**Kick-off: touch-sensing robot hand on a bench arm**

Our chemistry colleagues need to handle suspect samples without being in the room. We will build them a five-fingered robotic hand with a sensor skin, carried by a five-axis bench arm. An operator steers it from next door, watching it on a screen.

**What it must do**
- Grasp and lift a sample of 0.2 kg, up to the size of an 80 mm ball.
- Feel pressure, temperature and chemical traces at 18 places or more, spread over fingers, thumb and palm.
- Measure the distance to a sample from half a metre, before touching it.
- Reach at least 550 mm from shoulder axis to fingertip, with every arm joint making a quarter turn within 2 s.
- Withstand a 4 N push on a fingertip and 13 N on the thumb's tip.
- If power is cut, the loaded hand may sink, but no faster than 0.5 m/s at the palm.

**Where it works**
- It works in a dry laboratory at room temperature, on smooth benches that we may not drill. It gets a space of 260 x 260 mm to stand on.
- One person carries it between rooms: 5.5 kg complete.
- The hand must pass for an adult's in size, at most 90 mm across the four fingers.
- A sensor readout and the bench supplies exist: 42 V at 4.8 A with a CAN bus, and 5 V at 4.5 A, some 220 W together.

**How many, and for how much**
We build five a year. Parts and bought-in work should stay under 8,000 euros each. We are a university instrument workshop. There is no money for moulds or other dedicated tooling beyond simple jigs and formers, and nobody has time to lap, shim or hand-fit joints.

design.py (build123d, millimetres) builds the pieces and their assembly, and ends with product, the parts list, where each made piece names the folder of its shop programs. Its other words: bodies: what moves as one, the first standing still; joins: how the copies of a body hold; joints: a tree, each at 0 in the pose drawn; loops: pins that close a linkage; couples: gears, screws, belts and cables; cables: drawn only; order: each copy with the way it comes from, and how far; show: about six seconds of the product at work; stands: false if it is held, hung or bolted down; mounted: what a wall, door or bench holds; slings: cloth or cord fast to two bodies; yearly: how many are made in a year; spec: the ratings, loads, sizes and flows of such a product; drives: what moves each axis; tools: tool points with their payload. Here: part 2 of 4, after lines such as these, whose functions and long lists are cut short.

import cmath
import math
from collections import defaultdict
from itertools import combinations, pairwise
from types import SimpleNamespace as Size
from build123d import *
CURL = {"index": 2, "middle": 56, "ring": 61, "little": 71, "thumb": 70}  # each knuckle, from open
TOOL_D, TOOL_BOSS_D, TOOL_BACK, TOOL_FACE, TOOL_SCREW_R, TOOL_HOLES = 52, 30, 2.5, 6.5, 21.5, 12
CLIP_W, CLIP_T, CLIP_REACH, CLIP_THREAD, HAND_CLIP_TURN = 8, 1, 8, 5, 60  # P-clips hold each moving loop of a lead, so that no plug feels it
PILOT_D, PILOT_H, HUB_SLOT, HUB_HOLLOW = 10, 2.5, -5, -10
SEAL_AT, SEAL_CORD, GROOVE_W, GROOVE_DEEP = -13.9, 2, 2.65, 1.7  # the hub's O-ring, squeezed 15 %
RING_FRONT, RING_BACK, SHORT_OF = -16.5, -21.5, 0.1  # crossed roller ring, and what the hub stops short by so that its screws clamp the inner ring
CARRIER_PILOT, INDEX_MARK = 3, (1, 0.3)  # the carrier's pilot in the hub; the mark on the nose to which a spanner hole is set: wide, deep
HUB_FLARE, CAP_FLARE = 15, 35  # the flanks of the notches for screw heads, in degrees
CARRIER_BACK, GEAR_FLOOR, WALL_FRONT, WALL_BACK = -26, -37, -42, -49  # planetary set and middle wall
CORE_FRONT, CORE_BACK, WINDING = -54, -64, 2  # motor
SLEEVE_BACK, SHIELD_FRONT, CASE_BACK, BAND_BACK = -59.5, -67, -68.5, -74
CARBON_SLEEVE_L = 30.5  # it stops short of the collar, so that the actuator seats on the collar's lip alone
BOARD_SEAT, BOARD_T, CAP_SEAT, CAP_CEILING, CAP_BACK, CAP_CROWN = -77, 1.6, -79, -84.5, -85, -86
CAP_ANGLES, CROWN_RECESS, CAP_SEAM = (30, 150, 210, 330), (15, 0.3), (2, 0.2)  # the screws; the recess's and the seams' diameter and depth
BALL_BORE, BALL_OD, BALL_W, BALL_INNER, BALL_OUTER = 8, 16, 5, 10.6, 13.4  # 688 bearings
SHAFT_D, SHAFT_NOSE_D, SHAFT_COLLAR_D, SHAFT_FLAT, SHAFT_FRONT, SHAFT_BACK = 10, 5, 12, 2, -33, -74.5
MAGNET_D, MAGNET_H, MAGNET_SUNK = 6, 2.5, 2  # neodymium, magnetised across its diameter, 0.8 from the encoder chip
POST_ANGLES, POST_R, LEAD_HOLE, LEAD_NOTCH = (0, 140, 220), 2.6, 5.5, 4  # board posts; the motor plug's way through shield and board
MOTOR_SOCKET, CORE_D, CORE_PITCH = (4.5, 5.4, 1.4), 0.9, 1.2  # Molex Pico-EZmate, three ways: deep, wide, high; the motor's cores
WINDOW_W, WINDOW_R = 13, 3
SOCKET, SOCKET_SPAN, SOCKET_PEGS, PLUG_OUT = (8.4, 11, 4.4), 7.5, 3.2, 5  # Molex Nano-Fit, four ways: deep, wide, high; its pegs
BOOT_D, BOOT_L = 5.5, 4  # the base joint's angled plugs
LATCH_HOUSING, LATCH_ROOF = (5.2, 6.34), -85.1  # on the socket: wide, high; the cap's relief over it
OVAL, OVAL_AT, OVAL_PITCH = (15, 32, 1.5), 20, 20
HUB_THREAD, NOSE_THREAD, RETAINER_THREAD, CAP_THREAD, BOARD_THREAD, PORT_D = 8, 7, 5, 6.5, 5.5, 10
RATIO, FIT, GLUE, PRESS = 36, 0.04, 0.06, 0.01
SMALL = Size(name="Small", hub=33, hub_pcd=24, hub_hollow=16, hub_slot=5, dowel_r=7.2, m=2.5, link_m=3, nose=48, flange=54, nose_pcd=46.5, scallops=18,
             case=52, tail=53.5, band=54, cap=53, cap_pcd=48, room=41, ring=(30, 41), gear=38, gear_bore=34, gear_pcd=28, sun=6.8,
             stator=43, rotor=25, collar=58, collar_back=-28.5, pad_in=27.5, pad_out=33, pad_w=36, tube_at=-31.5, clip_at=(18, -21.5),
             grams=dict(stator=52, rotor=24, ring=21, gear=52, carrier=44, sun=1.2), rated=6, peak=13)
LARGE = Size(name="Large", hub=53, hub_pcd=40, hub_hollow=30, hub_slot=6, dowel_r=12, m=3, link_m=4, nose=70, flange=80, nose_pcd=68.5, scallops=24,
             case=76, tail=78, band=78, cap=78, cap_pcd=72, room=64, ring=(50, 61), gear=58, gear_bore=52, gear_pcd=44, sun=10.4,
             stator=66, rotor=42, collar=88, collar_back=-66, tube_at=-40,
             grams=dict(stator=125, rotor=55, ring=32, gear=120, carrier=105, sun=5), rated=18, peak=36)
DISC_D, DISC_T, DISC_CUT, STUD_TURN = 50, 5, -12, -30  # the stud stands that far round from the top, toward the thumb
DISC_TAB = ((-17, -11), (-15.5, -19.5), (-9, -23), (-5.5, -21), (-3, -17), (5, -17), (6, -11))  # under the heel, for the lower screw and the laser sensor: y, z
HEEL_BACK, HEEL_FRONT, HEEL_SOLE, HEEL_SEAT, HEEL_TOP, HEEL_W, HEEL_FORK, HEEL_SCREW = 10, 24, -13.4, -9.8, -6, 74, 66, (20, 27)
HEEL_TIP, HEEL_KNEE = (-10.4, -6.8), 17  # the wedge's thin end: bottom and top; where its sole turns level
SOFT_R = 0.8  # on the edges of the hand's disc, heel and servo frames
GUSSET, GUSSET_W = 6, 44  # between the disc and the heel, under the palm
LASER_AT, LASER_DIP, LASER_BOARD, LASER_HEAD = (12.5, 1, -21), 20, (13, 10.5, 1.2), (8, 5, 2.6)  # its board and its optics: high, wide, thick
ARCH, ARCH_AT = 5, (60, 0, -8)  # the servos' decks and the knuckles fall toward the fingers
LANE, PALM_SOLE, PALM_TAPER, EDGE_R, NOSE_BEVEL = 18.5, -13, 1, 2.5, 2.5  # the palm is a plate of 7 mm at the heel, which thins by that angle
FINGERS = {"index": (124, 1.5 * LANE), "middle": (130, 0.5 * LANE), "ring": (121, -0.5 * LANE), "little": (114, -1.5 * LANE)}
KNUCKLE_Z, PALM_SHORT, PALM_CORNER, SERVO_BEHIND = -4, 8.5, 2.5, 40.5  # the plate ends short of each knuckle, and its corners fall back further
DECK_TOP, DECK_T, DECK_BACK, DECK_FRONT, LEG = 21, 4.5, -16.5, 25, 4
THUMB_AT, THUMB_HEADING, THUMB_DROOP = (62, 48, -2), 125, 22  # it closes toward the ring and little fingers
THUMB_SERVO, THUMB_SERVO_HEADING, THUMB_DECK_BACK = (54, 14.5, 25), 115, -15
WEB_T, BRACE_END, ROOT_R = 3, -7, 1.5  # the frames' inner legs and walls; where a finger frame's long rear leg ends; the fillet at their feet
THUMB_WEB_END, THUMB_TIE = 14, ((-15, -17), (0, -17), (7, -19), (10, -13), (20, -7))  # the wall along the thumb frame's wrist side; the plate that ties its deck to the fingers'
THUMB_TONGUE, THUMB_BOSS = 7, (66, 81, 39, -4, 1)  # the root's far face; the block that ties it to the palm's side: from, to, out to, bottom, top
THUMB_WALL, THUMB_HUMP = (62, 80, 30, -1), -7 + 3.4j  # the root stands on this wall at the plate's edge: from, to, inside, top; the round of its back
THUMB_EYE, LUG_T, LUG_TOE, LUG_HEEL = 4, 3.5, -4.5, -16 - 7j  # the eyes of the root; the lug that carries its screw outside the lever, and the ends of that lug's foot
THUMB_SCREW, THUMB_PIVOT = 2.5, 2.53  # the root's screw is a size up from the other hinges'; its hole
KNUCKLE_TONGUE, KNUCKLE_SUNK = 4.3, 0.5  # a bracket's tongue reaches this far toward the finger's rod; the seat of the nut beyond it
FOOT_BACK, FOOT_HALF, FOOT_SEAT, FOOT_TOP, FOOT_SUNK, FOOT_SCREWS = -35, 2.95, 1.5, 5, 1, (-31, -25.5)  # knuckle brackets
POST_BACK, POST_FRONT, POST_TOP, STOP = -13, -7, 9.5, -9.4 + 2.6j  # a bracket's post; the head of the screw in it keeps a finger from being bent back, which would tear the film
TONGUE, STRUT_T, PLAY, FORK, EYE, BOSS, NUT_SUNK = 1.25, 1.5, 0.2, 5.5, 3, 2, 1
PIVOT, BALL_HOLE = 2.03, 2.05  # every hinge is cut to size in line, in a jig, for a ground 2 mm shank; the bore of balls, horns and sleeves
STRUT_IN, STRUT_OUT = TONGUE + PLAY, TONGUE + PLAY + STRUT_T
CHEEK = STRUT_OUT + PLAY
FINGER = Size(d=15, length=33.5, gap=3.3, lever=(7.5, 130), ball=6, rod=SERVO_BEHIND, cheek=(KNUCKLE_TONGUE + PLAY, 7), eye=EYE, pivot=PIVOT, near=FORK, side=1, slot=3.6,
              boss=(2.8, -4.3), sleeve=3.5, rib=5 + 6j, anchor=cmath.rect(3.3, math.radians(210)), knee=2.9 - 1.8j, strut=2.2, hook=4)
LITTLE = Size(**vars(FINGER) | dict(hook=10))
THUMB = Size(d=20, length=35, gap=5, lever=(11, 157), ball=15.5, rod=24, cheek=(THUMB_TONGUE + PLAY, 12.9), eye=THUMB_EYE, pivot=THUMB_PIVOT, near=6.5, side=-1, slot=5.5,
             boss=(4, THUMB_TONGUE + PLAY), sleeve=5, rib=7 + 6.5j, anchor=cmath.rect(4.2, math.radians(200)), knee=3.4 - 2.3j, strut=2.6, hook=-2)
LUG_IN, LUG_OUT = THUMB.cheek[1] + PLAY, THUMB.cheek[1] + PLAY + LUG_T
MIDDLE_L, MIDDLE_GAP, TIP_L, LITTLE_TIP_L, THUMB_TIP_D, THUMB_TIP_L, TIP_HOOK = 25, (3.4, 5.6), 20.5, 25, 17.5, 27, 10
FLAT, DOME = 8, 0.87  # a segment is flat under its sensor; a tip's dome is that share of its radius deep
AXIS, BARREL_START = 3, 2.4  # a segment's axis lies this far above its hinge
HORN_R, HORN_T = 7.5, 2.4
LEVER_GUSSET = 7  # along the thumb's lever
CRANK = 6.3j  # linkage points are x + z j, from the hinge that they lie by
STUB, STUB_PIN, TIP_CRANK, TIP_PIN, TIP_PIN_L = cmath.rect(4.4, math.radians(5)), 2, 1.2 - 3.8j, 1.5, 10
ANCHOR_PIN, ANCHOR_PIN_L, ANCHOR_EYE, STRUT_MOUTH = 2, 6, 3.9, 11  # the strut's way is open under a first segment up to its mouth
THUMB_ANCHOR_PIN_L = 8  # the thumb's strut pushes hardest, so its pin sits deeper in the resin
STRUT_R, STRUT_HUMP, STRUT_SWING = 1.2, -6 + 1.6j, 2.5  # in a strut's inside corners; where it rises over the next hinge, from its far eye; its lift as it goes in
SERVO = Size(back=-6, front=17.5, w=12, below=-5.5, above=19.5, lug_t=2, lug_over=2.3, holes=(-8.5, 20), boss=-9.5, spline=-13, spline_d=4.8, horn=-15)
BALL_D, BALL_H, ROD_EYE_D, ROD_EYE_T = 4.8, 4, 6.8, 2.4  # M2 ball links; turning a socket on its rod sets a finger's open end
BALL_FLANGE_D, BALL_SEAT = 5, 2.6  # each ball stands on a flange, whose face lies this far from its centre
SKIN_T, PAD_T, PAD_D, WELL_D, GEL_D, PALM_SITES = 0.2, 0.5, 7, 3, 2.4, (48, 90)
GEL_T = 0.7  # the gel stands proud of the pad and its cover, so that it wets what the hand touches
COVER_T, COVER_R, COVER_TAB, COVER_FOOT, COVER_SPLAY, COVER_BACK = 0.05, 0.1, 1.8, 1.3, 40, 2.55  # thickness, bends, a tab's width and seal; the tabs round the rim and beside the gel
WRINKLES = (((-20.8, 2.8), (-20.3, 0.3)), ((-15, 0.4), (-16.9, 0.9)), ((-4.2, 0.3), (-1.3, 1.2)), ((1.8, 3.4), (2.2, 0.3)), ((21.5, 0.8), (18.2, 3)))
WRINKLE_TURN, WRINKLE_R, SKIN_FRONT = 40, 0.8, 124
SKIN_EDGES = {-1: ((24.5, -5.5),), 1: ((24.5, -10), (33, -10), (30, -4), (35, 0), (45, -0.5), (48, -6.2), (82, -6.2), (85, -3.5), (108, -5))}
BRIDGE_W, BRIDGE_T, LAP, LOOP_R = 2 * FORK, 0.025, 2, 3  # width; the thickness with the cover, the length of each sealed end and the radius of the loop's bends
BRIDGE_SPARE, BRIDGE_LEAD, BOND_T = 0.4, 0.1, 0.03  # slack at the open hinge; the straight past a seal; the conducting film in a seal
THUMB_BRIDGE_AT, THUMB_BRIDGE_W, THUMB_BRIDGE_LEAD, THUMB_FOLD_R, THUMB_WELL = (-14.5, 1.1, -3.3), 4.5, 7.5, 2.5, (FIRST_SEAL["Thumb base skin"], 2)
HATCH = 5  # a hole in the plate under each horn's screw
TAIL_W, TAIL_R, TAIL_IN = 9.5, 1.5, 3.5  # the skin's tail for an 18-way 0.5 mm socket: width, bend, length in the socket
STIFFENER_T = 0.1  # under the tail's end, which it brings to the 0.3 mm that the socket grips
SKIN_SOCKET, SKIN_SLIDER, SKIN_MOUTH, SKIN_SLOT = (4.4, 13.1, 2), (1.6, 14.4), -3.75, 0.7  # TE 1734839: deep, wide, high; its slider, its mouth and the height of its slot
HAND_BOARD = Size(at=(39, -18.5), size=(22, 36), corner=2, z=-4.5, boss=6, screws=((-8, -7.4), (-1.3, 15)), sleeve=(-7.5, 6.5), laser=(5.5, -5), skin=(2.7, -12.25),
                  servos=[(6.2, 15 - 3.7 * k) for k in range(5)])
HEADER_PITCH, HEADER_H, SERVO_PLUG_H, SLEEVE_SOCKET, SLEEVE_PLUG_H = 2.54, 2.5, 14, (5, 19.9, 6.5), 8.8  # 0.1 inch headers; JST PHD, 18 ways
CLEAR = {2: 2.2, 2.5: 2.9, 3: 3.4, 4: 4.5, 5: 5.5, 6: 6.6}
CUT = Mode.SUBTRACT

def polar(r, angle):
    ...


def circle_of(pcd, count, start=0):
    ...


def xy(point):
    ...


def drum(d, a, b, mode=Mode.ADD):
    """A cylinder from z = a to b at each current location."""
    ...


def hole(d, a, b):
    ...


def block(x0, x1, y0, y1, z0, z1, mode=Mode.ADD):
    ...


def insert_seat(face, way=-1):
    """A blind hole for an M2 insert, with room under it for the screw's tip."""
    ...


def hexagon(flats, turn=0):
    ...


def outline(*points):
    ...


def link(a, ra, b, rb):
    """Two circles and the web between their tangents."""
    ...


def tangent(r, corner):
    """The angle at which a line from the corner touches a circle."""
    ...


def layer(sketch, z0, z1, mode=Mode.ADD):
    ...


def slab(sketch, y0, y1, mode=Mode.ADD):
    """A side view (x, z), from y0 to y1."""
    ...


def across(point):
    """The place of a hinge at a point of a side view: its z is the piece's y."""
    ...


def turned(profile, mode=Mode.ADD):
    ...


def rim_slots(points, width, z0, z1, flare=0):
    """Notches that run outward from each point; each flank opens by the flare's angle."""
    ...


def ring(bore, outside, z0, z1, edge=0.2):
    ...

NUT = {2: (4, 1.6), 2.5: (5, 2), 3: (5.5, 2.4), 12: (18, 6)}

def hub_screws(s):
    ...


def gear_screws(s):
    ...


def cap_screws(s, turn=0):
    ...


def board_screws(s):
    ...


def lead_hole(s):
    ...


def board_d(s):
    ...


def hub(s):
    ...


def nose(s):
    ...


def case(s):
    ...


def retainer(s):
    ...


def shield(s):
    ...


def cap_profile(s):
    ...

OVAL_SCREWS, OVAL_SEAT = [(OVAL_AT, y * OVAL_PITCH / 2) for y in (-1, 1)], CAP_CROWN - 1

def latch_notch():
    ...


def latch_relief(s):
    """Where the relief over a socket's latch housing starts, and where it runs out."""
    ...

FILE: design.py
def cap_seams(s):
    return circle_of(s.cap + CAP_SEAM[0] - 2 * CAP_SEAM[1], 2)


def cap(s):
    with BuildPart() as p:
        turned(cap_profile(s))
        rim_slots(cap_screws(s), s.hub_slot, OVAL_SEAT, CAP_SEAT, CAP_FLARE)
        with Locations(*cap_screws(s)):
            hole(CLEAR[s.m], BAND_BACK, CAP_SEAT)
        block(-WINDOW_W / 2, WINDOW_W / 2, -s.cap, s.cap, CAP_CEILING, BAND_BACK, CUT)
        for side in (-1, 1):  # a finger reaches each plug's latch
            layer(Pos(0, side * (s.room / 2 + WINDOW_W)) * latch_notch(), OVAL_SEAT, CAP_CEILING, CUT)
            inner, outer = (side * 1j * r for r in latch_relief(s))
            layer(link(inner, WINDOW_R, outer, WINDOW_R), LATCH_ROOF, CAP_CEILING, CUT)
        with Locations(*cap_seams(s)):
            hole(CAP_SEAM[0], BAND_BACK, CAP_BACK)
        if s is LARGE:
            with Locations(*OVAL_SCREWS):
                hole(2.5, OVAL_SEAT, CAP_CEILING)
            with Locations((OVAL_AT, 0)):
                hole(PORT_D, OVAL_SEAT, CAP_CEILING)
    return p.part


def make_lead_grommet():
    bore = LEAD_HOLE - 1.6
    with BuildPart() as p:
        turned([(bore, SHIELD_FRONT), (LEAD_HOLE, SHIELD_FRONT, 0.3), (LEAD_HOLE, BAND_BACK), (LEAD_HOLE + 1.5, BAND_BACK), (LEAD_HOLE + 1.5, BAND_BACK - 0.8), (bore, BAND_BACK - 0.8)])
    return p.part


def oval_outline():
    with BuildSketch() as s:
        SlotOverall(OVAL[1], OVAL[0], rotation=90)
    return s.sketch


def make_port_cover():
    with BuildPart() as p:
        layer(oval_outline(), 0, OVAL[2])
        with Locations(*((0, y) for _, y in OVAL_SCREWS)):
            hole(CLEAR[2.5], 0, OVAL[2])
    return p.part


# The front bearing is pressed to its shoulder and locates the shaft; the rear one slides on, clear of its shoulder, and is bonded where it comes to lie.
SHAFT_SEATS = ((BALL_BORE, WALL_FRONT, WALL_FRONT - BALL_W), (BALL_BORE - GLUE / 2, SHIELD_FRONT + 0.3, SHAFT_BACK))


def shaft_profile(stock=0):
    (front, a, b), (rear, c, d) = ((size + stock, *ends) for size, *ends in SHAFT_SEATS)
    pocket = MAGNET_D + 0.1
    return [(0, SHAFT_FRONT), (SHAFT_NOSE_D, SHAFT_FRONT, 0.4), (SHAFT_NOSE_D, a), (front, a, 0.4), (front, b), (SHAFT_D, b), (SHAFT_D, b - 0.5),
            (SHAFT_COLLAR_D, b - 0.5, 0.3), (SHAFT_COLLAR_D, CORE_FRONT, 0.3), (SHAFT_D, CORE_FRONT), (SHAFT_D, c, 0.3), (rear, c),
            (rear, d, 0.3), (pocket, d), (pocket, d + MAGNET_SUNK), (0, d + MAGNET_SUNK)]


def make_rotor_shaft():
    with BuildPart() as p:
        turned(shaft_profile())
        block(SHAFT_FLAT, SHAFT_D, -SHAFT_D, SHAFT_D, SHAFT_FRONT, WALL_FRONT + 1, CUT)
    return p.part


def make_encoder_magnet():
    return ring(0, MAGNET_D, 0, MAGNET_H)


def board(s):
    """Its parts side faces the cap."""
    with BuildPart() as p:
        drum(board_d(s), 0, BOARD_T)
        with Locations(*board_screws(s)):
            hole(CLEAR[2], 0, BOARD_T)
        with GridLocations(SOCKET_SPAN, 2 * (socket_mouth(s) - SOCKET_PEGS), 2, 2):
            hole(1.7, 0, BOARD_T)
        rim_slots([lead_hole(s)], LEAD_NOTCH, 0, BOARD_T)
    return p.part


def make_bus_socket():
    """Its mouth lies at x = 0 and faces +x."""
    (deep, wide, high), (housing, top) = SOCKET, LATCH_HOUSING
    with BuildPart() as p:
        block(-deep, 0, -wide / 2, wide / 2, 0, high)
        block(-deep, 0, -housing / 2, housing / 2, high, top)
        block(-6, 0, 0.8 - housing / 2, housing / 2 - 0.8, high, top - 0.8, CUT)
        block(-6, 0, 0.8 - wide / 2, wide / 2 - 0.8, 0.7, high - 0.7, CUT)
        block(-6, 0, 0.8 - wide / 2, 2.3 - wide / 2, 0.7, 1.5)  # key
    return p.part


def plug(s, out=PLUG_OUT, angled=False):
    (_, wide, high), end = SOCKET, s.cap / 2 - socket_mouth(s) + out
    with BuildPart() as p:
        block(0, end, -wide / 2, wide / 2, 0, high)
        chamfer(p.edges().filter_by(Axis.X), 0.5)
        block(-6, 0, 0.8 - wide / 2, wide / 2 - 0.8, 0.7, high - 0.7)
        block(-6, 0, 0.8 - wide / 2, 2.3 - wide / 2, 0.7, 1.5, CUT)
        slab(outline((-4, high + 0.1), (5, high + 0.1), (5, high), (7, high), (7, high + 1), (-4, high + 1)), -1.6, 1.6)  # latch
        if angled:
            with Locations((end - BOOT_D / 2, 0)):
                drum(BOOT_D, -BOOT_L, 1)
    return p.part


def make_end_plug():
    return plug(SMALL, 2)


def make_base_plug():
    """Its boot turns the lead up along the case."""
    return plug(LARGE, BOOT_D + 0.5, angled=True)


def motor_plug_body(mode):
    deep, wide, high = MOTOR_SOCKET
    block(0.8, deep - 0.8, 0.5 - wide / 2, wide / 2 - 0.5, 0.3, high + 0.2, mode)
    block(0, 1, -1.5 * CORE_PITCH, 1.5 * CORE_PITCH, 0.3, high + 0.2, mode)  # the cores' side keys it


def make_motor_socket():
    """Its plug snaps in from above; the cores leave at x = 0, toward -x."""
    deep, wide, high = MOTOR_SOCKET
    with BuildPart() as p:
        block(0, deep, -wide / 2, wide / 2, 0, high)
        motor_plug_body(CUT)
    return p.part


def make_motor_plug():
    with BuildPart() as p:
        motor_plug_body(Mode.ADD)
    return p.part


def socket_mouth(s):
    return board_d(s) / 2 - 0.5


def stator(s):
    bore, coil = s.rotor + 1, s.stator - 3
    with BuildPart() as p:
        turned([(bore, CORE_FRONT), (bore + 3, CORE_FRONT), (bore + 3, CORE_FRONT + WINDING, 0.8), (coil, CORE_FRONT + WINDING, 0.8), (coil, CORE_FRONT), (s.stator, CORE_FRONT),
                (s.stator, CORE_BACK), (coil, CORE_BACK), (coil, CORE_BACK - WINDING, 0.8), (bore + 3, CORE_BACK - WINDING, 0.8), (bore + 3, CORE_BACK), (bore, CORE_BACK)])
    return p.part


def rotor(s):
    bore, web = SHAFT_D + GLUE, (CORE_FRONT - 3.5, CORE_BACK + 3.5)
    with BuildPart() as p:
        turned([(bore, CORE_FRONT), (14, CORE_FRONT), (14, web[0]), (s.rotor - 8, web[0]), (s.rotor - 8, CORE_FRONT), (s.rotor, CORE_FRONT), (s.rotor, CORE_BACK),
                (s.rotor - 8, CORE_BACK), (s.rotor - 8, web[1]), (14, web[1]), (14, CORE_BACK), (bore, CORE_BACK)])
    return p.part


def gear_ring(s):
    with BuildPart() as p:
        turned([(s.gear_bore, RING_BACK - 1), (s.gear, RING_BACK - 1), (s.gear, WALL_FRONT, 0.4), (BALL_OUTER, WALL_FRONT), (BALL_OUTER, GEAR_FLOOR), (s.gear_bore, GEAR_FLOOR)])
        hole(s.hub + 1, RING_BACK, CARRIER_BACK - 0.3)  # its mouth clears the output plate
        with Locations(*gear_screws(s)):
            hole(s.link_m, WALL_FRONT, GEAR_FLOOR)
    return p.part


def gear_carrier(s):
    """The output plate with two stages of three planets, 6:1 each, drawn at their root circles."""
    orbit, planet = (s.gear_bore + s.sun) / 2, (s.gear_bore - s.sun) / 2 - 0.6
    with BuildPart() as p:
        drum(s.hub, RING_BACK, CARRIER_BACK)
        pilot, top = s.hub_hollow - FIT / 2, RING_BACK + CARRIER_PILOT
        turned([(pilot - 4, RING_BACK), (pilot, RING_BACK), (pilot, top, 0.4), (pilot - 4, top)])
        with Locations(*hub_screws(s)):
            hole(s.m, RING_BACK, CARRIER_BACK)
        with Locations(*circle_of(orbit, 3)):
            drum(4, CARRIER_BACK, GEAR_FLOOR + 0.5)
            drum(planet, CARRIER_BACK - 0.3, SHAFT_FRONT + 1.8)
            drum(planet, SHAFT_FRONT, GEAR_FLOOR + 0.5)
        drum(s.gear_bore - 6, SHAFT_FRONT + 1.5, SHAFT_FRONT + 0.3)
        drum(s.sun, CARRIER_BACK - 0.3, SHAFT_FRONT + 1.5)
    return p.part


def gear_sun(s):
    with BuildPart() as p:
        drum(s.sun, SHAFT_FRONT, WALL_FRONT)
        hole(SHAFT_NOSE_D + FIT, SHAFT_FRONT, WALL_FRONT)
        block(SHAFT_FLAT + FIT / 2, SHAFT_NOSE_D / 2 + 0.1, -1.8, 1.8, SHAFT_FRONT, WALL_FRONT + 1.5)
    return p.part


def roller_inner(s):
    return ring(s.ring[0], sum(s.ring) / 2 - 0.3, RING_BACK, RING_FRONT)


def roller_outer(s):
    return ring(sum(s.ring) / 2 - 0.2, s.ring[1], RING_BACK, RING_FRONT, 0.3)


def seal(s):
    with BuildPart() as p:
        Torus((s.hub + SEAL_CORD) / 2, SEAL_CORD / 2)
    return p.part


def make_carbon_sleeve():
    return ring(SMALL.case + 0.1, SMALL.band, SLEEVE_BACK, SLEEVE_BACK + CARBON_SLEEVE_L)


def make_small_hub():
    return hub(SMALL)


def make_small_nose():
    return nose(SMALL)


def make_small_case():
    return case(SMALL)


def make_small_retainer():
    return retainer(SMALL)


def make_small_end_shield():
    return shield(SMALL)


def make_small_cap():
    return cap(SMALL)


def make_small_driver_board():
    return board(SMALL)


def make_small_plug():
    return plug(SMALL)


def make_small_stator():
    return stator(SMALL)


def make_small_rotor():
    return rotor(SMALL)


def make_small_gear_ring():
    return gear_ring(SMALL)


def make_small_gear_carrier():
    return gear_carrier(SMALL)


def make_small_gear_sun():
    return gear_sun(SMALL)


def make_small_roller_inner():
    return roller_inner(SMALL)


def make_small_roller_outer():
    return roller_outer(SMALL)


def make_small_seal():
    return seal(SMALL)


def make_large_hub():
    return hub(LARGE)


def make_large_nose():
    return nose(LARGE)


def make_large_case():
    return case(LARGE)


def make_large_retainer():
    return retainer(LARGE)


def make_large_end_shield():
    return shield(LARGE)


def make_large_cap():
    return cap(LARGE)


def make_large_driver_board():
    return board(LARGE)


def make_large_plug():
    return plug(LARGE)


def make_large_stator():
    return stator(LARGE)


def make_large_rotor():
    return rotor(LARGE)


def make_large_gear_ring():
    return gear_ring(LARGE)


def make_large_gear_carrier():
    return gear_carrier(LARGE)


def make_large_gear_sun():
    return gear_sun(LARGE)


def make_large_roller_inner():
    return roller_inner(LARGE)


def make_large_roller_outer():
    return roller_outer(LARGE)


def make_large_seal():
    return seal(LARGE)


# ---------------------------------------------------------------- hand
ARCHED = Pos(ARCH_AT) * Rot(0, ARCH, 0) * Pos(ARCH_AT).inverse()  # the back of the palm, seen from the wrist's axis
LEVEL = ARCHED.inverse()
THUMB_ROOT = Pos(THUMB_AT) * Rot(0, 0, THUMB_HEADING)
DISC_FRONT = TOOL_FACE + DISC_T
PALM_BACK = LEVEL * Pos(HEEL_FRONT, 0, HEEL_TOP) * Rot(0, PALM_TAPER, 0)  # the plate's upper face
BOARD_PLACE = Pos(*HAND_BOARD.at, HAND_BOARD.z)
THUMB_ANCHOR = THUMB.anchor * cmath.rect(1, -math.radians(THUMB_DROOP))
LASER = Pos(LASER_AT) * Rot(0, 90 + LASER_DIP, 0)


def knuckle_place(digit):
    return THUMB_ROOT * Rot(0, THUMB_DROOP, 0) if digit == "thumb" else Pos(*FINGERS[digit], KNUCKLE_Z)


def servo_place(digit):
    return Pos(THUMB_SERVO) * Rot(0, 0, THUMB_SERVO_HEADING) if digit == "thumb" else Pos(FINGERS[digit][0] - SERVO_BEHIND, FINGERS[digit][1], DECK_TOP)


def gusset(gap=0.0):
    """The side view of the fill in the corner between disc and heel, or of the palm's room for it."""
    x, z, leg = DISC_FRONT - 1, HEEL_SEAT - 1, GUSSET + 2 + 2 * gap
    return outline((x, z), (x + leg, z), (x, z + leg))

def make_hand_mount():
    (x, y), (tip_low, tip_high) = HEEL_SCREW, HEEL_TIP
    with BuildPart() as p:
        with Locations(Plane.YZ):
            drum(DISC_D, TOOL_FACE, DISC_FRONT)
        chamfer(p.faces().sort_by(Axis.X)[-1].edges(), SOFT_R / 2)
        block(0, HEEL_FRONT, -DISC_D, DISC_D, -DISC_D, DISC_CUT, CUT)
        extrude(Plane.YZ.offset(TOOL_FACE) * outline(*DISC_TAB), amount=DISC_T, dir=(1, 0, 0))
        slab(outline((HEEL_BACK, tip_low), (HEEL_BACK, tip_high), (HEEL_FRONT, HEEL_TOP), (HEEL_FRONT, HEEL_SOLE), (HEEL_KNEE, HEEL_SOLE)), -HEEL_W / 2, HEEL_W / 2)
        fillet([edge for end in (0, -1) for edge in p.faces().sort_by(Axis.Y)[end].edges()], SOFT_R)
        block(DISC_FRONT, HEEL_FRONT, -HEEL_FORK / 2 - PLAY, HEEL_FORK / 2 + PLAY, HEEL_SEAT, HEEL_TOP, CUT)
        slab(gusset(), -GUSSET_W / 2, GUSSET_W / 2)
        with Locations(LASER):  # the sensor's seat
            block(-LASER_BOARD[0] / 2 - 3, 0, -3.5, 3.5, -3.5, 0)
        with Locations(Plane.YZ):
            drum(PILOT_D - 0.3, TOOL_FACE - PILOT_H, TOOL_FACE)
            with Locations(*(polar(TOOL_SCREW_R, 90 + turn) for turn in (STUD_TURN, HAND_CLIP_TURN, STUD_TURN + 180))):
                hole(CLEAR[3], TOOL_FACE, DISC_FRONT)
        with Locations((x, y), (x, -y)):
            hole(CLEAR[3], HEEL_SOLE, HEEL_SEAT)
    return p.part


def make_laser_sensor():
    """A round-ended board: in front its optics with the emitter's and the receiver's window, behind it the lead's socket. Its x points down."""
    (high, wide, thick), (head_high, head_wide, head) = LASER_BOARD, LASER_HEAD
    with BuildPart() as p:
        with BuildSketch():
            SlotOverall(high, wide)
        extrude(amount=thick)
        with BuildSketch(Plane.XY.offset(thick)):
            RectangleRounded(head_high, head_wide, 1.2)
        extrude(amount=head)
        with GridLocations(head_high / 2, 0, 2, 1):
            hole(2.6, thick + head - 0.6, thick + head)
        block(1, high / 2 - 1, -3, 3, -2.4, 0)
    return p.part


def bent_line(start, way, run, out=0.0):
    """A run of straights, each with the turn and radius that follow it, or a line that far to its right."""
    at, edges = start - 1j * way * out, []
    for length, turn, radius in run:
        if length:
            edges.append(Edge.make_line(xy(at), xy(at := at + way * length)))
        if turn:
            centre = at + 1j * way * (math.copysign(radius, turn) + out)
            half = cmath.rect(1, math.radians(turn) / 2)
            edges.append(Edge.make_three_point_arc(xy(at), xy(centre + (at - centre) * half), xy(at := centre + (at - centre) * half**2)))
            way *= half**2
    return edges


def film_section(start, way, run, thick):
    """The section of a film whose inner face follows the run."""
    inner, outer = (bent_line(start, way, run, out) for out in (0, thick))
    return Face(Wire([*inner, *outer, Edge.make_line(inner[0] @ 0, outer[0] @ 0), Edge.make_line(inner[-1] @ 1, outer[-1] @ 1)]))


def palm_front(short=0.0):
    """The places (x, y) of the palm's front edge, from the little finger's side."""
    lanes = [(x - PALM_SHORT - short, y) for x, y in reversed(FINGERS.values())]
    return [(lanes[0][0] - PALM_CORNER, -2 * LANE - 1), *lanes, (lanes[-1][0] - PALM_CORNER, 2 * LANE + 1)]


def palm_plate():
    """Level underneath, with round edges for the film and a curved, bevelled front."""
    front = palm_front()
    with BuildPart() as p:
        block(DISC_FRONT + PLAY, SKIN_FRONT, -2 * LANE, 2 * LANE, PALM_SOLE, 0)
        fillet(p.edges().filter_by(Axis.X).group_by(Axis.Z)[0], EDGE_R)
        with BuildSketch(Plane.XY.offset(PALM_SOLE)):
            with BuildLine():
                Spline(*front)
                Polyline(front[-1], (0, front[-1][1]), (0, front[0][1]), front[0])
            make_face()
        extrude(amount=-PALM_SOLE, mode=Mode.INTERSECT)
        split(bisect_by=Plane(ARCHED * PALM_BACK), keep=Keep.BOTTOM)
        chamfer(p.faces().sort_by(Axis.Z)[-1].edges().sort_by(Axis.X)[-1], NOSE_BEVEL)
    return p.part


def servo_frames():
    """A deck for each servo on its legs and walls; each of those is given by its two ends in x, its middle in y and its width."""
    rear, front, brace, edge, inner = (DECK_BACK, DECK_BACK + LEG), (DECK_FRONT - LEG, DECK_FRONT), (DECK_BACK, BRACE_END), (LANE - LEG) / 2, SERVO.w / 2
    legs = {"index": [(rear, edge, LEG), (rear, 0, LEG), (front, edge, LEG)], "middle": [(front, inner, WEB_T)],
            "ring": [(brace, inner, WEB_T), (front, inner, WEB_T)], "little": [(rear, -edge, LEG), (brace, inner, WEB_T), (front, inner, WEB_T)],
            "thumb": [((THUMB_DECK_BACK, THUMB_DECK_BACK + LEG), 0, LANE), ((THUMB_DECK_BACK, THUMB_WEB_END), (LANE - WEB_T) / 2, WEB_T), (front, edge, LEG)]}
    with BuildPart() as p:
        for digit in CURL:
            with Locations(place := servo_place(digit)):
                block(THUMB_DECK_BACK if digit == "thumb" else DECK_BACK, DECK_FRONT, -LANE / 2, LANE / 2, -DECK_T, 0)
                for ends, y, wide in legs[digit]:
                    block(*ends, y - wide / 2, y + wide / 2, PALM_SOLE - place.position.Z, 0)
        fillet(p.edges().filter_by_position(Axis.Z, PALM_SOLE + 1, THUMB_SERVO[2] + 1), SOFT_R)
        split(bisect_by=Plane(PALM_BACK).offset(-1))
    return p.part


def servo_window(floor):
    block(SERVO.back - PLAY, SERVO.front + PLAY, -SERVO.w / 2 - PLAY, SERVO.w / 2 + PLAY, -DECK_T - 1, 3, CUT)
    block(SERVO.holes[0] - 2.5, SERVO.holes[1] + 2.5, -2.05, 2.05, -DECK_T - 2, NUT_SUNK - DECK_T, CUT)
    with Locations(*((x, 0) for x in SERVO.holes)):
        hole(CLEAR[2], -DECK_T, 0)
    hole(HATCH, floor + PALM_SOLE - 2, floor + KNUCKLE_Z + FOOT_SEAT)


def thumb_lug():
    """Its side view: the eye, a foot inside the plate's edge, and a ramp from the heel."""
    top = cmath.rect(THUMB_EYE, -tangent(THUMB_EYE, LUG_HEEL.conjugate()))
    with BuildSketch() as s:
        with BuildLine():
            ThreePointArc(xy(top), (THUMB_EYE, 0), (0, -THUMB_EYE))
            Polyline((0, -THUMB_EYE), (LUG_TOE, -THUMB_EYE), (LUG_TOE, LUG_HEEL.imag), xy(LUG_HEEL), xy(top))
        make_face()
    return s.sketch


def make_palm():
    x, y = HEEL_SCREW
    finger_deck = DECK_TOP - THUMB_SERVO[2]
    (boss_back, boss_front, boss_out, boss_low, boss_high), (wall_back, wall_front, wall_in, wall_top) = THUMB_BOSS, THUMB_WALL
    with BuildPart() as p:
        add(LEVEL * palm_plate())
        with Locations(LEVEL):
            block(0, HEEL_FRONT + PLAY, -40, 40, HEEL_SOLE, HEEL_SEAT, CUT)
            for side in (-1, 1):
                block(0, HEEL_FRONT + PLAY, side * HEEL_FORK / 2, side * 40, HEEL_SOLE, 0, CUT)
            with Locations((x, y), (x, -y)):
                hole(CLEAR[3], HEEL_SEAT, 0)
        extrude(LEVEL * (Plane.XZ * gusset(PLAY)), amount=GUSSET_W / 2 + PLAY, both=True, mode=CUT)
        add(servo_frames())
        layer(servo_place("thumb") * outline((THUMB_DECK_BACK, THUMB_TIE[-1][1]), *THUMB_TIE), finger_deck - DECK_T, -DECK_T / 2)
        back = p.faces().filter_by(Plane(PALM_BACK)).sort_by(SortBy.AREA)[-1]
        fillet([edge for foot in back.inner_wires() if foot.center().X > HEEL_FRONT for edge in foot.edges()], ROOT_R)
        for side in (-1, 1):
            extrude(LEVEL * Pos(x, side * y, HEEL_TOP - NUT_SUNK / 2) * hexagon(NUT[3][0] + 0.1), amount=2, mode=CUT)
        for digit in FINGERS:
            with Locations(knuckle_place(digit)):  # each bracket's seat, and the notch for its post and stop
                block(FOOT_BACK - 1.5, POST_BACK - 2, -FOOT_HALF - 1.5, FOOT_HALF + 1.5, -2.5, FOOT_SEAT + FOOT_SUNK)
                block(FOOT_BACK - PLAY, 0, -FOOT_HALF - 0.1, FOOT_HALF + 0.1, FOOT_SEAT, FOOT_TOP, CUT)
                block(POST_BACK - ROOT_R, 0, -FOOT_HALF - 0.1, FOOT_HALF + 0.1, FOOT_SEAT - ROOT_R, FOOT_TOP, CUT)
                block(POST_BACK - PLAY, 0, -KNUCKLE_TONGUE - PLAY, FOOT_HALF + 2, PALM_SOLE, FOOT_TOP, CUT)
                with Locations(*((x, 0) for x in FOOT_SCREWS)):
                    insert_seat(FOOT_SEAT)
        block(wall_back, wall_front, wall_in, 2 * LANE, 2 * KNUCKLE_Z, wall_top)
        for digit in CURL:
            with Locations(place := servo_place(digit)):
                servo_window(-place.position.Z)
        for face in (link(0j, THUMB_EYE, THUMB_HUMP, EYE), outline((0, -THUMB_EYE), (-7, -0.8), (-11, -1.8), (-20, -2), (-20, 1), (-12, 6.4), xy(THUMB_HUMP + EYE * 1j))):
            extrude(THUMB_ROOT * (Plane.XZ.offset(TONGUE) * face), amount=-TONGUE - THUMB_TONGUE)
        with BuildSketch(Plane.XY.offset(boss_low)), Locations(((boss_back + boss_front) / 2, boss_out - LEG / 2)):
            RectangleRounded(boss_front - boss_back, LEG, 1.5)
        extrude(amount=boss_high - boss_low)
        extrude(THUMB_ROOT * (Plane.XZ.offset(-LUG_IN) * thumb_lug()), amount=LUG_T, dir=toward(THUMB_ROOT, LEFT))
        extrude(THUMB_ROOT * across(0j) * Pos(0, 0, LUG_OUT) * hexagon(NUT[THUMB_SCREW][0] + 0.1), amount=-NUT_SUNK, mode=CUT)
        with Locations(THUMB_ROOT * across(0j)):
            hole(THUMB_PIVOT, -TONGUE, LUG_OUT)
        with Locations(THUMB_ROOT * across(THUMB_ANCHOR)):
            hole(ANCHOR_PIN + GLUE, -TONGUE, THUMB_ANCHOR_PIN_L - STRUT_OUT)
        with Locations(knuckle_place("thumb") * across(lever(THUMB))):  # room for the ball screw's head when the thumb is open
            hole(5, THUMB_TONGUE - 2, THUMB_TONGUE)
        with Locations(*(BOARD_PLACE * Pos(at) for at in HAND_BOARD.screws)):
            drum(5.5, -HAND_BOARD.boss, 0)
            insert_seat(0)
    return p.part


def make_knuckle_bracket():
    low, rib = PLAY - EYE, FOOT_SCREWS[1] + 3
    with BuildPart() as p:
        block(FOOT_BACK, POST_BACK, -FOOT_HALF, FOOT_HALF, FOOT_SEAT, FOOT_TOP)
        slab(outline((rib, FOOT_TOP), (POST_BACK - 2, POST_TOP - 2), (POST_BACK, POST_TOP), (POST_FRONT - 1.5, POST_TOP), (POST_FRONT - 1.5, FOOT_TOP), (POST_FRONT, FOOT_SEAT), (POST_FRONT, low),
                     (POST_BACK, low), (POST_BACK, FOOT_TOP)), -FOOT_HALF, FOOT_HALF)
        fillet(p.edges().filter_by(Axis.Y).sort_by_distance((POST_BACK, 0, FOOT_SEAT))[0], ROOT_R)
        slab(outline((POST_BACK, low), (0, low), (0, -low), (POST_BACK, -low)), -KNUCKLE_TONGUE, TONGUE)
        slab(outline((POST_FRONT - 1.5, FOOT_TOP), (POST_FRONT - 1.5, -low), (POST_FRONT + 2, -low)), -FOOT_HALF, TONGUE)  # the lever's room rounds this corner
        slab(link(0j, EYE - PLAY, FINGER.anchor, ANCHOR_PIN), -KNUCKLE_TONGUE, TONGUE)
        slab(Rot(0, 0, 4) * lever_rib(FINGER, PLAY), -KNUCKLE_TONGUE, FOOT_HALF, CUT)
        with Locations(across(0j)):
            hole(PIVOT, -KNUCKLE_TONGUE, TONGUE)
        with Locations(across(FINGER.anchor)):
            hole(ANCHOR_PIN + GLUE, -KNUCKLE_TONGUE, TONGUE)
        with Locations(across(STOP)):
            hole(CLEAR[2], -FOOT_HALF, FOOT_HALF)
        slab(Pos(xy(STOP)) * hexagon(NUT[2][0] + 0.1), -KNUCKLE_TONGUE, NUT[2][1] - FOOT_HALF, CUT)
        with Locations(*((x, 0) for x in FOOT_SCREWS)):
            hole(CLEAR[2], FOOT_SEAT, FOOT_TOP)
    return p.part


def sleeve_profile(kind):
    length = kind.ball - BALL_SEAT - kind.boss[1]
    return [(BALL_HOLE, 0), (kind.sleeve, 0), (kind.sleeve, length), (BALL_HOLE, length)]


def ball_sleeve(kind):
    """Bonded through a digit's lever, so that the ball's screw clamps metal only."""
    with BuildPart() as p:
        turned(sleeve_profile(kind))
    return p.part


def make_finger_ball_sleeve():
    return ball_sleeve(FINGER)


def make_thumb_ball_sleeve():
    return ball_sleeve(THUMB)


def segment_section(d, flat=FLAT):
    """Round on its back and flat on its palm side: (y, z) about the segment's axis."""
    corner = (d - flat) / 2
    return Face(Wire(bent_line(complex(-d / 2), -1j, [(flat / 2, 90, corner), (flat, 90, corner), (flat / 2, 180, d / 2)])))


def barrel(d, axis, end, dome=False):
    """A segment's body along x. A dome grows rounder toward its tip."""
    at = lambda x: Pos(x, 0, axis) * Location(Plane.YZ)
    with BuildPart(mode=Mode.PRIVATE) as p:
        extrude(at(BARREL_START) * segment_section(d), amount=end - BARREL_START, dir=(1, 0, 0))
        chamfer([edge for k in ((0,) if dome else (0, -1)) for edge in p.faces().sort_by(Axis.X)[k].edges()], 0.4)
        if dome:
            loft([at(end + DOME * d / 2 * deep) * segment_section(d * wide, FLAT * wide**2) for wide, deep in (polar(1, turn) for turn in range(0, 85, 12))])
    add(p.part)


def bolted(point, side, far=FORK, seat=NUT_SUNK):
    """A hinge screw's hole through a fork, with a seat for its nut in the far cheek."""
    with Locations(across(point)):
        hole(PIVOT, side * FORK, -side * far)
    slab(Pos(xy(point)) * hexagon(NUT[2][0] + 0.1), -side * far, -side * (far - seat), CUT)


def lever(kind):
    return complex(*polar(*kind.lever))


def lever_faces(kind):
    """The y of the lever's inner face, and of the seat of its ball."""
    return -kind.side * kind.boss[1], -kind.side * (kind.ball - BALL_SEAT)


def lever_rib(kind, grown=0.0):
    return link(lever(kind), kind.boss[0] + grown, kind.rib, EYE - PLAY + grown)


def first_segment(kind):
    side, end, joint, under = kind.side, kind.length - kind.gap, complex(kind.length), AXIS - kind.d / 2
    inner, outer = (-side * y for y in kind.cheek)
    root, seat = lever_faces(kind)
    web, roof = (inner, outer) if kind is THUMB else (CHEEK, FORK), kind.eye + 0.5
    with BuildPart() as p:
        slab(link(0j, kind.eye, kind.slot + 0.9 + 1.8j, EYE), inner, outer)
        barrel(kind.d, AXIS, end)
        slab(link(0j, EYE, 4.5 + 1.8j, EYE), side * CHEEK, side * kind.near)
        block(0, kind.slot, inner, side * STRUT_IN, -kind.d, roof, CUT)
        slab(outline((0, under - 1), (STRUT_MOUTH, under - 1), (STRUT_MOUTH, under + 0.6), (end + 1, -0.6), (end + 1, 8.9), (end - 8, 8.9), (kind.slot, EYE + 0.5), (0, EYE + 0.5)),
             side * TONGUE, side * CHEEK, CUT)  # the strut's way
        slab(link(0j, kind.eye, lever(kind), EYE - PLAY), *web)
        slab(outline((0, 0), (4, 0), (4, 7), xy(lever(kind) + 2j)), *web)
        slab(lever_rib(kind), root if kind is THUMB else FORK, seat)
        with Locations(across(lever(kind))):
            hole(kind.sleeve + GLUE, root, seat)
        if kind is THUMB:  # a gusset over the palm's tongue ties the lever to the barrel's end
            layer(outline((BARREL_START - LEVER_GUSSET, inner), (kind.slot + 1, inner), (kind.slot + 1, 1), (BARREL_START, 1)), roof, EYE + 5.5)
            block(0, THUMB_WELL[0], -CHEEK, NOTCH_HALF, under, THUMB_WELL[1], CUT)
            with Locations(across(0j)):
                hole(kind.pivot, -kind.near, outer)
                hole(2 * (THUMB_SCREW + PLAY), -kind.d / 2, -kind.near)  # room for the screw's head
            slab(link(joint - kind.gap - 2 - 2j, BOSS, joint, EYE), -STRUT_OUT, STRUT_OUT)  # the strut pulls beside this eye, so it fills the tip's fork
        else:
            with Locations(across(lever(kind))):
                hole(4.2, root, FORK)
            bolted(0j, side, kind.cheek[1], KNUCKLE_SUNK)
        slab(link(joint - kind.gap - 2, EYE - PLAY, joint, EYE - PLAY), -TONGUE, TONGUE)
        slab(link(joint - kind.gap - 2, EYE - PLAY, joint, BOSS), -side * STRUT_OUT, 0)
        if kind is FINGER:
            slab(link(joint, EYE - PLAY, joint + STUB, BOSS), -TONGUE, TONGUE)
            with Locations(across(joint + STUB)):
                hole(STUB_PIN + GLUE, -TONGUE, TONGUE)  # for the short strut's pin
        with Locations(across(joint)):
            drum(2 * BOSS, -STRUT_OUT, STRUT_OUT)
            hole(PIVOT, -STRUT_OUT, STRUT_OUT)
    return p.part


def make_finger_base():
    return first_segment(FINGER)


def make_thumb_base():
    return first_segment(THUMB)


def crank_fork(side, pocket):
    """The fork that takes the first segment's tongue and the long strut."""
    for y in (-1, 1):
        slab(link(0j, EYE, CRANK, EYE), y * CHEEK, y * FORK)
        block(0, 4, y * CHEEK, y * FORK, 1 - EYE, CRANK.imag + 1.7)
    block(0, pocket, -side * CHEEK, side * STRUT_IN, -2.4, 7.3, CUT)
    bolted(0j, side)
    bolted(CRANK, side)


TIP_HINGE = complex(MIDDLE_L, AXIS)


def make_finger_middle():
    top, low = (MIDDLE_L - gap for gap in MIDDLE_GAP)
    with BuildPart() as p:
        barrel(FINGER.d, AXIS, MIDDLE_L)
        slab(outline((top, AXIS + 8), (low, AXIS - 8), (MIDDLE_L + 1, AXIS - 8), (MIDDLE_L + 1, AXIS + 8)), -8, 8, CUT)
        crank_fork(1, 7.2)
        block(0, MIDDLE_L, -CHEEK, -TONGUE, -2.8, 7.3, CUT)  # the short strut's way
        slab(link(TIP_HINGE - 6.5 + 0.9j, 2.6, TIP_HINGE, EYE - PLAY), -TONGUE, STRUT_OUT)
        with Locations(across(TIP_HINGE)):
            drum(2 * BOSS, -STRUT_OUT, STRUT_OUT)
            hole(PIVOT, -STRUT_OUT, STRUT_OUT)
    return p.part


def make_finger_tip():
    with BuildPart() as p:
        barrel(FINGER.d, 0, TIP_L, dome=True)
        for y in (-1, 1):
            slab(link(0j, EYE, TIP_CRANK, 1.9), y * CHEEK, y * FORK)
            block(0, 4, y * CHEEK, y * FORK, -4.5, EYE - 0.5)
        block(0, 3.5, -CHEEK, CHEEK, -5.8, EYE + 0.5, CUT)
        bolted(0j, 1)
        with Locations(across(TIP_CRANK)):
            hole(TIP_PIN + GLUE, -FORK - 2, FORK + 2)
    return p.part


def make_little_tip():
    with BuildPart() as p:
        barrel(FINGER.d, AXIS, LITTLE_TIP_L, dome=True)
        crank_fork(FINGER.side, 7.2)
    return p.part


def make_thumb_tip():
    with BuildPart() as p:
        barrel(THUMB_TIP_D, AXIS, THUMB_TIP_L, dome=True)
        crank_fork(THUMB.side, 3.5)
        block(0, 3.5, -CHEEK, CHEEK, -2.4, EYE + 0.5, CUT)  # room for the first segment's eye
    return p.part


def bent(point, angle):
    """A point of a side view, turned toward the palm about its hinge."""
    return point * cmath.rect(1, -math.radians(angle))


def strut_length(kind):
    return abs(kind.length + bent(CRANK, kind.hook) - kind.anchor)


SHORT_STRUT_L = abs(TIP_HINGE + bent(TIP_CRANK, TIP_HOOK) - bent(STUB, -FINGER.hook))


def strut_eyes(kind):
    """Each eye's place, outside and bore; without a kind, those of the short strut."""
    if kind is None:
        return (0, 4.2, PIVOT), (SHORT_STRUT_L, 3.4, TIP_PIN + 0.05)
    return (0, ANCHOR_EYE, PIVOT), (strut_length(kind), 4.4, PIVOT)


def strut_outline(kind):
    eyes, half = strut_eyes(kind), (kind or FINGER).strut / 2
    with BuildSketch() as s:
        for a, b in pairwise((0j, *([kind.knee, eyes[1][0] + STRUT_HUMP] if kind else []), complex(eyes[1][0]))):
            add(link(a, half, b, half))
        for x, outside, _ in eyes:
            with Locations((x, 0)):
                Circle(outside / 2)
        offset(amount=STRUT_R)
        offset(amount=-STRUT_R)
    return s.sketch


def strut_plate(kind):
    with BuildPart() as p:
        layer(strut_outline(kind), 0, STRUT_T)
        for x, _, bore in strut_eyes(kind):
            with Locations((x, 0)):
                hole(bore, 0, STRUT_T)
    return p.part


def make_finger_strut():
    return strut_plate(FINGER)


def make_little_strut():
    return strut_plate(LITTLE)


def make_thumb_strut():
    return strut_plate(THUMB)


def make_tip_strut():
    return strut_plate(None)


def make_servo():
    """It stands head down: z = 0 under its lugs, on the output's axis."""
    s = SERVO
    with BuildPart() as p:
        block(s.back, s.front, -s.w / 2, s.w / 2, s.below, s.above - 5.6)
        block(s.back, s.front, -s.w / 2, s.w / 2, s.above - 5.3, s.above)
        fillet(p.edges().filter_by(Axis.Z), 0.8)
        block(s.back + 0.4, s.front - 0.4, 0.4 - s.w / 2, s.w / 2 - 0.4, 0, s.above - 1)
        block(s.holes[0] - s.lug_over, s.holes[1] + s.lug_over, 0.8 - s.w / 2, s.w / 2 - 0.8, 0, s.lug_t)
        drum(s.w - 0.6, s.boss, s.below)
        with Locations((6.5, 0)):
            drum(5.5, s.boss + 0.5, s.below)
        with Locations(*((x, 0) for x in s.holes)):
            hole(CLEAR[2], 0, s.lug_t)
        hole(4.1, s.boss, s.boss + 6)
        with Locations(((s.back + s.front) / 2, 0)), GridLocations(s.front - s.back - 3.6, s.w - 3.6, 2, 2):  # the case's four screws
            hole(2.6, s.above - 0.9, s.above)
            drum(2.2, s.above - 0.9, s.above - 0.1)
            block(-0.7, 0.7, -0.2, 0.2, s.above - 0.5, s.above, CUT)
            block(-0.2, 0.2, -0.7, 0.7, s.above - 0.5, s.above, CUT)
    return p.part


def make_thumb_servo():
    return make_servo()


def spline():
    with BuildSketch() as s:
        RegularPolygon(SERVO.spline_d / 2, 10)
    return s.sketch


def make_servo_output():
    with BuildPart() as p:
        layer(spline(), SERVO.spline, SERVO.boss - 0.1)
        drum(4, SERVO.boss - 0.1, SERVO.boss + 5.9)
        hole(2, SERVO.spline, SERVO.spline + 5.5)
    return p.part


def make_thumb_servo_output():
    return make_servo_output()


def make_servo_horn():
    with BuildPart() as p:
        layer(link(0j, 3.7, complex(HORN_R), 2.6), SERVO.horn, SERVO.horn + HORN_T)
        drum(7.4, SERVO.horn, SERVO.boss - 0.3)
        layer(spline(), SERVO.spline, SERVO.boss, CUT)
        hole(CLEAR[2], SERVO.horn, SERVO.spline)
        with Locations((HORN_R, 0)):
            hole(BALL_HOLE, SERVO.horn, SERVO.horn + HORN_T)
    return p.part


def make_thumb_servo_horn():
    return make_servo_horn()


def make_link_ball():
    with BuildPart() as p:
        Sphere(BALL_D / 2)
        Box(BALL_D, BALL_D, BALL_H, mode=Mode.INTERSECT)
        turned([(0, 0), (2.8, 1.9), (BALL_FLANGE_D, BALL_SEAT - 0.3), (BALL_FLANGE_D, BALL_SEAT), (0, BALL_SEAT)])  # its neck lets the socket tilt by 22 degrees
        hole(BALL_HOLE, -BALL_H, BALL_H)
    return p.part


def rod(length):
    """An M2 rod with a moulded socket on each end, a quarter turn apart."""
    with BuildPart() as p:
        with Locations(Plane.YZ):
            drum(2, 3, length - 3)
            drum(3.4, 2.9, 11)
            drum(3.4, length - 11, length - 2.9)
        with Locations(Pos(0, 0, 0), across(complex(length))):
            drum(ROD_EYE_D, -ROD_EYE_T / 2, ROD_EYE_T / 2)
            Sphere(BALL_D / 2 + 0.03, mode=CUT)
    return p.part


def make_finger_rod():
    return rod(FINGER.rod)


def make_thumb_rod():
    return rod(THUMB.rod)


# Each wrap: its segment's diameter, where it ends, how far it is turned up each side in degrees, and how far it is notched under the knuckle.
WRAPS = {"Base skin": (FINGER.d, FINGER.length - FINGER.gap - 0.4, 105, STRUT_MOUTH), "Middle skin": (FINGER.d, MIDDLE_L - MIDDLE_GAP[1], 110, 0),
         "Tip skin": (FINGER.d, TIP_L + 1.5, 125, 0), "Little tip skin": (FINGER.d, LITTLE_TIP_L + 1.5, 100, 0),
         "Thumb base skin": (THUMB.d, THUMB.length - THUMB.gap - 0.4, 55, THUMB_WELL[0]), "Thumb tip skin": (THUMB_TIP_D, THUMB_TIP_L + 1.5, 65, 0)}
SKIN_START, NOTCH_HALF = 2.8, FLAT / 2 - 0.4


def wrap_run(skin):
    """From the middle of a segment's flat, up one side."""
    d, _, turn, _ = WRAPS[skin]
    return [(FLAT / 2, min(turn, 90), (d - FLAT) / 2), *([(FLAT / 2, turn - 90, d / 2)] if turn > 90 else [])]


def wrap(skin):
    """Film round the palm side and the flanks of a segment; x runs along the segment's axis, from its hinge."""
    d, end, _, notch = WRAPS[skin]
    with BuildPart() as p:
        extrude(Plane.YZ.offset(SKIN_START) * film_section(-0.5j * d, 1, wrap_run(skin), SKIN_T), amount=end - SKIN_START, dir=(1, 0, 0))
        mirror(about=Plane.XZ)
        if notch:
            block(0, notch, -NOTCH_HALF, NOTCH_HALF, -d, 0, CUT)
    return p.part


def make_base_skin():
    return wrap("Base skin")


def make_middle_skin():
    return wrap("Middle skin")


def make_tip_skin():
    return wrap("Tip skin")


def make_little_tip_skin():
    return wrap("Little tip skin")


def make_thumb_base_skin():
    return wrap("Thumb base skin")


def make_thumb_tip_skin():
    return wrap("Thumb tip skin")


PALM_SKIN_BACK, SKIN_SHORT, SKIN_SIDE = HEEL_FRONT + 0.5, 0.6, 12


def sole_run(end):
    """The palm film's section (y, z) at the heel (0) or the fingers (1), from the little finger's side: its start, its way and its run."""
    run, y, (cos, sin) = [(SKIN_SIDE, 90, EDGE_R)], EDGE_R - 2 * LANE, polar(1, WRINKLE_TURN)
    for at, flank in (wrinkle[end] for wrinkle in WRINKLES):
        half = 2 * WRINKLE_R * sin + flank * cos
        run += [(at - half - y, -WRINKLE_TURN, WRINKLE_R), (flank, 2 * WRINKLE_TURN, WRINKLE_R), (flank, -WRINKLE_TURN, WRINKLE_R)]
        y = at + half
    return complex(-2 * LANE, PALM_SOLE + EDGE_R + SKIN_SIDE), -1j, [*run, (2 * LANE - EDGE_R - y, 90, EDGE_R), (SKIN_SIDE, 0, 0)]


SKIN_PLACE = BOARD_PLACE * Pos(*HAND_BOARD.skin, BOARD_T) * Pos(0, SKIN_MOUTH, 0)
TAIL_BEND = ARCHED * Pos(SKIN_PLACE.position.X, TAIL_R - 2 * LANE, SKIN_PLACE.position.Z + SKIN_SLOT + STIFFENER_T - TAIL_R)  # on the axis of the tail's bend
TAIL_ROOT, TAIL_REACH = 6, SKIN_PLACE.position.Y + TAIL_IN - TAIL_BEND.position.Y


def film_corner(place, half, inside, outside, root):
    """Film that rises along z from that far below, and turns over toward +y; its bend's axis is the x of the place."""
    with Locations(place):
        block(-half, half, -outside, -inside, -root, 0)
    revolve(place * outline((-half, -outside), (half, -outside), (half, -inside), (-half, -inside)), Axis(place * Rot(0, -90, 0)), 90)

def make_palm_skin():
    half, outside, front, far = TAIL_W / 2, TAIL_R + SKIN_T, palm_front(SKIN_SHORT), SKIN_FRONT + 1
    with BuildPart() as p:
        loft([Plane.YZ.offset(x) * film_section(*sole_run(end), SKIN_T) for end, x in enumerate((PALM_SKIN_BACK, SKIN_FRONT))], ruled=True)
        layer(outline(*front, (far, front[-1][1]), (far, front[0][1])), 2 * PALM_SOLE, SKIN_SIDE, CUT)
        for side, edge in SKIN_EDGES.items():
            slab(outline((0, edge[0][1]), *edge[1:], (far, edge[-1][1]), (far, SKIN_SIDE), (0, SKIN_SIDE)), 0, side * 3 * LANE, CUT)
        film_corner(TAIL_BEND, half, TAIL_R, outside, TAIL_ROOT)
        with Locations(TAIL_BEND):
            block(-half, half, 0, TAIL_REACH, TAIL_R, outside)
    return p.part


def make_tail_stiffener():
    with BuildPart() as p:
        block(-TAIL_W / 2, TAIL_W / 2, 0, TAIL_REACH, 0, STIFFENER_T)
    return p.part


def bridge_run(start, way, opens, end, lead, out):
    """A bridge's inner face, in the side view of the outer segment, which opens by that angle. It is as long at every angle as the open hinge needs.
    Its slack lies in one loop of three bends, away from the hinge (1) or toward it (-1)."""
    edge = start + way * lead
    length, feet = abs(end - bent(edge, opens)) + BRIDGE_SPARE, end - edge + 1j * out * LOOP_R * (way - 1)  # feet: from the first bend's centre to the last one's
    low, high = -2 * LOOP_R, length
    for _ in range(40):  # the further out the middle bend's centre, the more length it takes up
        crown = complex(abs(feet) / 2, (low + high) / 2)
        flank = math.sqrt(max(abs(crown) ** 2 - 4 * LOOP_R**2, 0))
        steep = out * (degrees(crown) + degrees(complex(flank, 2 * LOOP_R)))
        turns = degrees(feet) - steep - degrees(way), 2 * steep, -degrees(feet) - steep
        low, high = (crown.imag, high) if 2 * flank + LOOP_R * math.radians(sum(map(abs, turns))) < length else (low, crown.imag)
    return [*((straight, turn, LOOP_R) for straight, turn in zip((lead, flank, flank), turns)), (LAP, 0, 0)]


THUMB_SKEW, THUMB_LAP = math.radians(THUMB_HEADING - 90), (THUMB_ROOT * Pos(THUMB_BRIDGE_AT)).position
THUMB_FOLD_Y, THUMB_FOLD_HALF = 2 * LANE + SKIN_T + BOND_T + THUMB_FOLD_R, THUMB_BRIDGE_W / 2 / math.cos(THUMB_SKEW)
THUMB_FOLD = (knuckle_place("thumb") * Rot(0, CURL["thumb"], 0) * Pos(0, THUMB_BRIDGE_AT[1], 0)).inverse() * Pos(
    THUMB_LAP.X + (THUMB_LAP.Y - THUMB_FOLD_Y) * math.tan(THUMB_SKEW), THUMB_FOLD_Y, THUMB_LAP.Z - THUMB_FOLD_R)


def bridge(piece, fold=None):
    """As it lies at its hinge's angle; one with a fold turns down there, on to the side of the palm."""
    half = (THUMB_BRIDGE_W if fold else BRIDGE_W) / 2
    with BuildPart() as p:
        slab(film_section(*BRIDGES[piece], BRIDGE_T), -half, half)
        if fold:
            with Locations(fold):
                block(-4 * half, 4 * half, -THUMB_BRIDGE_LEAD, 0, 0, 2 * THUMB_FOLD_R, CUT)
            film_corner(fold, THUMB_FOLD_HALF, THUMB_FOLD_R - BRIDGE_T, THUMB_FOLD_R, LAP)
    return p.part


def make_index_knuckle_bridge():
    return bridge("Index knuckle bridge")


def make_index_second_bridge():
    return bridge("Index second bridge")


def make_index_third_bridge():
    return bridge("Index third bridge")


def make_middle_knuckle_bridge():
    return bridge("Middle knuckle bridge")


def make_middle_second_bridge():
    return bridge("Middle second bridge")


def make_middle_third_bridge():
    return bridge("Middle third bridge")


def make_ring_knuckle_bridge():
    return bridge("Ring knuckle bridge")


def make_ring_second_bridge():
    return bridge("Ring second bridge")


def make_ring_third_bridge():
    return bridge("Ring third bridge")


def make_little_knuckle_bridge():
    return bridge("Little knuckle bridge")


def make_little_second_bridge():
    return bridge("Little second bridge")


def make_thumb_knuckle_bridge():
    return bridge("Thumb knuckle bridge", THUMB_FOLD)


def make_thumb_second_bridge():
    return bridge("Thumb second bridge")


def pad_outline():
    with BuildSketch() as s:
        Circle(PAD_D / 2)
        Circle(WELL_D / 2, mode=CUT)
        Rectangle(PAD_D, PAD_D, align=(Align.MAX, Align.CENTER), mode=CUT)
    return s.sketch


def make_pressure_pad():
    with BuildPart() as p:
        layer(pad_outline(), -PAD_T, 0)
    return p.part


COVER_TABS = [tab for side in (-1, 1) for tab in (Rot(0, 0, side * COVER_SPLAY) * Pos(PAD_D / 2, 0), Pos(0, side * COVER_BACK) * Rot(0, 0, 180))]  # at the pad's edge, x outward
COVER_RUN = [(0, 90, COVER_R), (PAD_T - 2 * COVER_R - COVER_T, -90, COVER_R + COVER_T), (COVER_FOOT, 0, 0)]


def cover_outline(reach=0.0):
    """The pad's outline, with tabs that reach that far beyond it."""
    with BuildSketch() as s:
        add(pad_outline())
        with Locations(*(tab * Pos(reach, 0) for tab in COVER_TABS)):
            Rectangle(reach + 1, COVER_TAB, align=(Align.MAX, Align.CENTER))
    return s.sketch


def make_pad_cover():
    with BuildPart() as p:
        layer(cover_outline(), -PAD_T - COVER_T, -PAD_T)
        for tab in COVER_TABS:
            extrude(tab * (Plane.XZ * film_section(-1j * PAD_T, 1, COVER_RUN, COVER_T)), amount=COVER_TAB / 2, both=True)
    return p.part


def make_gel_pad():
    with BuildPart() as p:
        drum(GEL_D, -GEL_T, 0)
    return p.part


def make_hand_board():
    with BuildPart() as p:
        with BuildSketch():
            RectangleRounded(*HAND_BOARD.size, HAND_BOARD.corner)
        extrude(amount=BOARD_T)
        with Locations(*HAND_BOARD.screws):
            hole(CLEAR[2], 0, BOARD_T)
    return p.part


def make_skin_socket():
    """Its mouth lies at y = 0 and faces -y. Its contacts are on top, where the tail's print lies, and its slider wedges the tail against them."""
    (deep, wide, high), (grip, ears) = SKIN_SOCKET, SKIN_SLIDER
    with BuildPart() as p:
        block(-wide / 2, wide / 2, 0, deep, 0, high)
        block(-ears / 2, ears / 2, 0, grip, 0, high)
        block(-TAIL_W / 2 - 0.05, TAIL_W / 2 + 0.05, 0, TAIL_IN, SKIN_SLOT, SKIN_SLOT + STIFFENER_T + SKIN_T, CUT)
    return p.part


def header_pins(mode):
    with GridLocations(HEADER_PITCH, 0, 3, 1):
        block(-0.32, 0.32, -0.32, 0.32, HEADER_H, HEADER_H + 6, mode)


def make_servo_header():
    with BuildPart() as p:
        block(-1.5 * HEADER_PITCH, 1.5 * HEADER_PITCH, -HEADER_PITCH / 2, HEADER_PITCH / 2, 0, HEADER_H)
        header_pins(Mode.ADD)
    return p.part
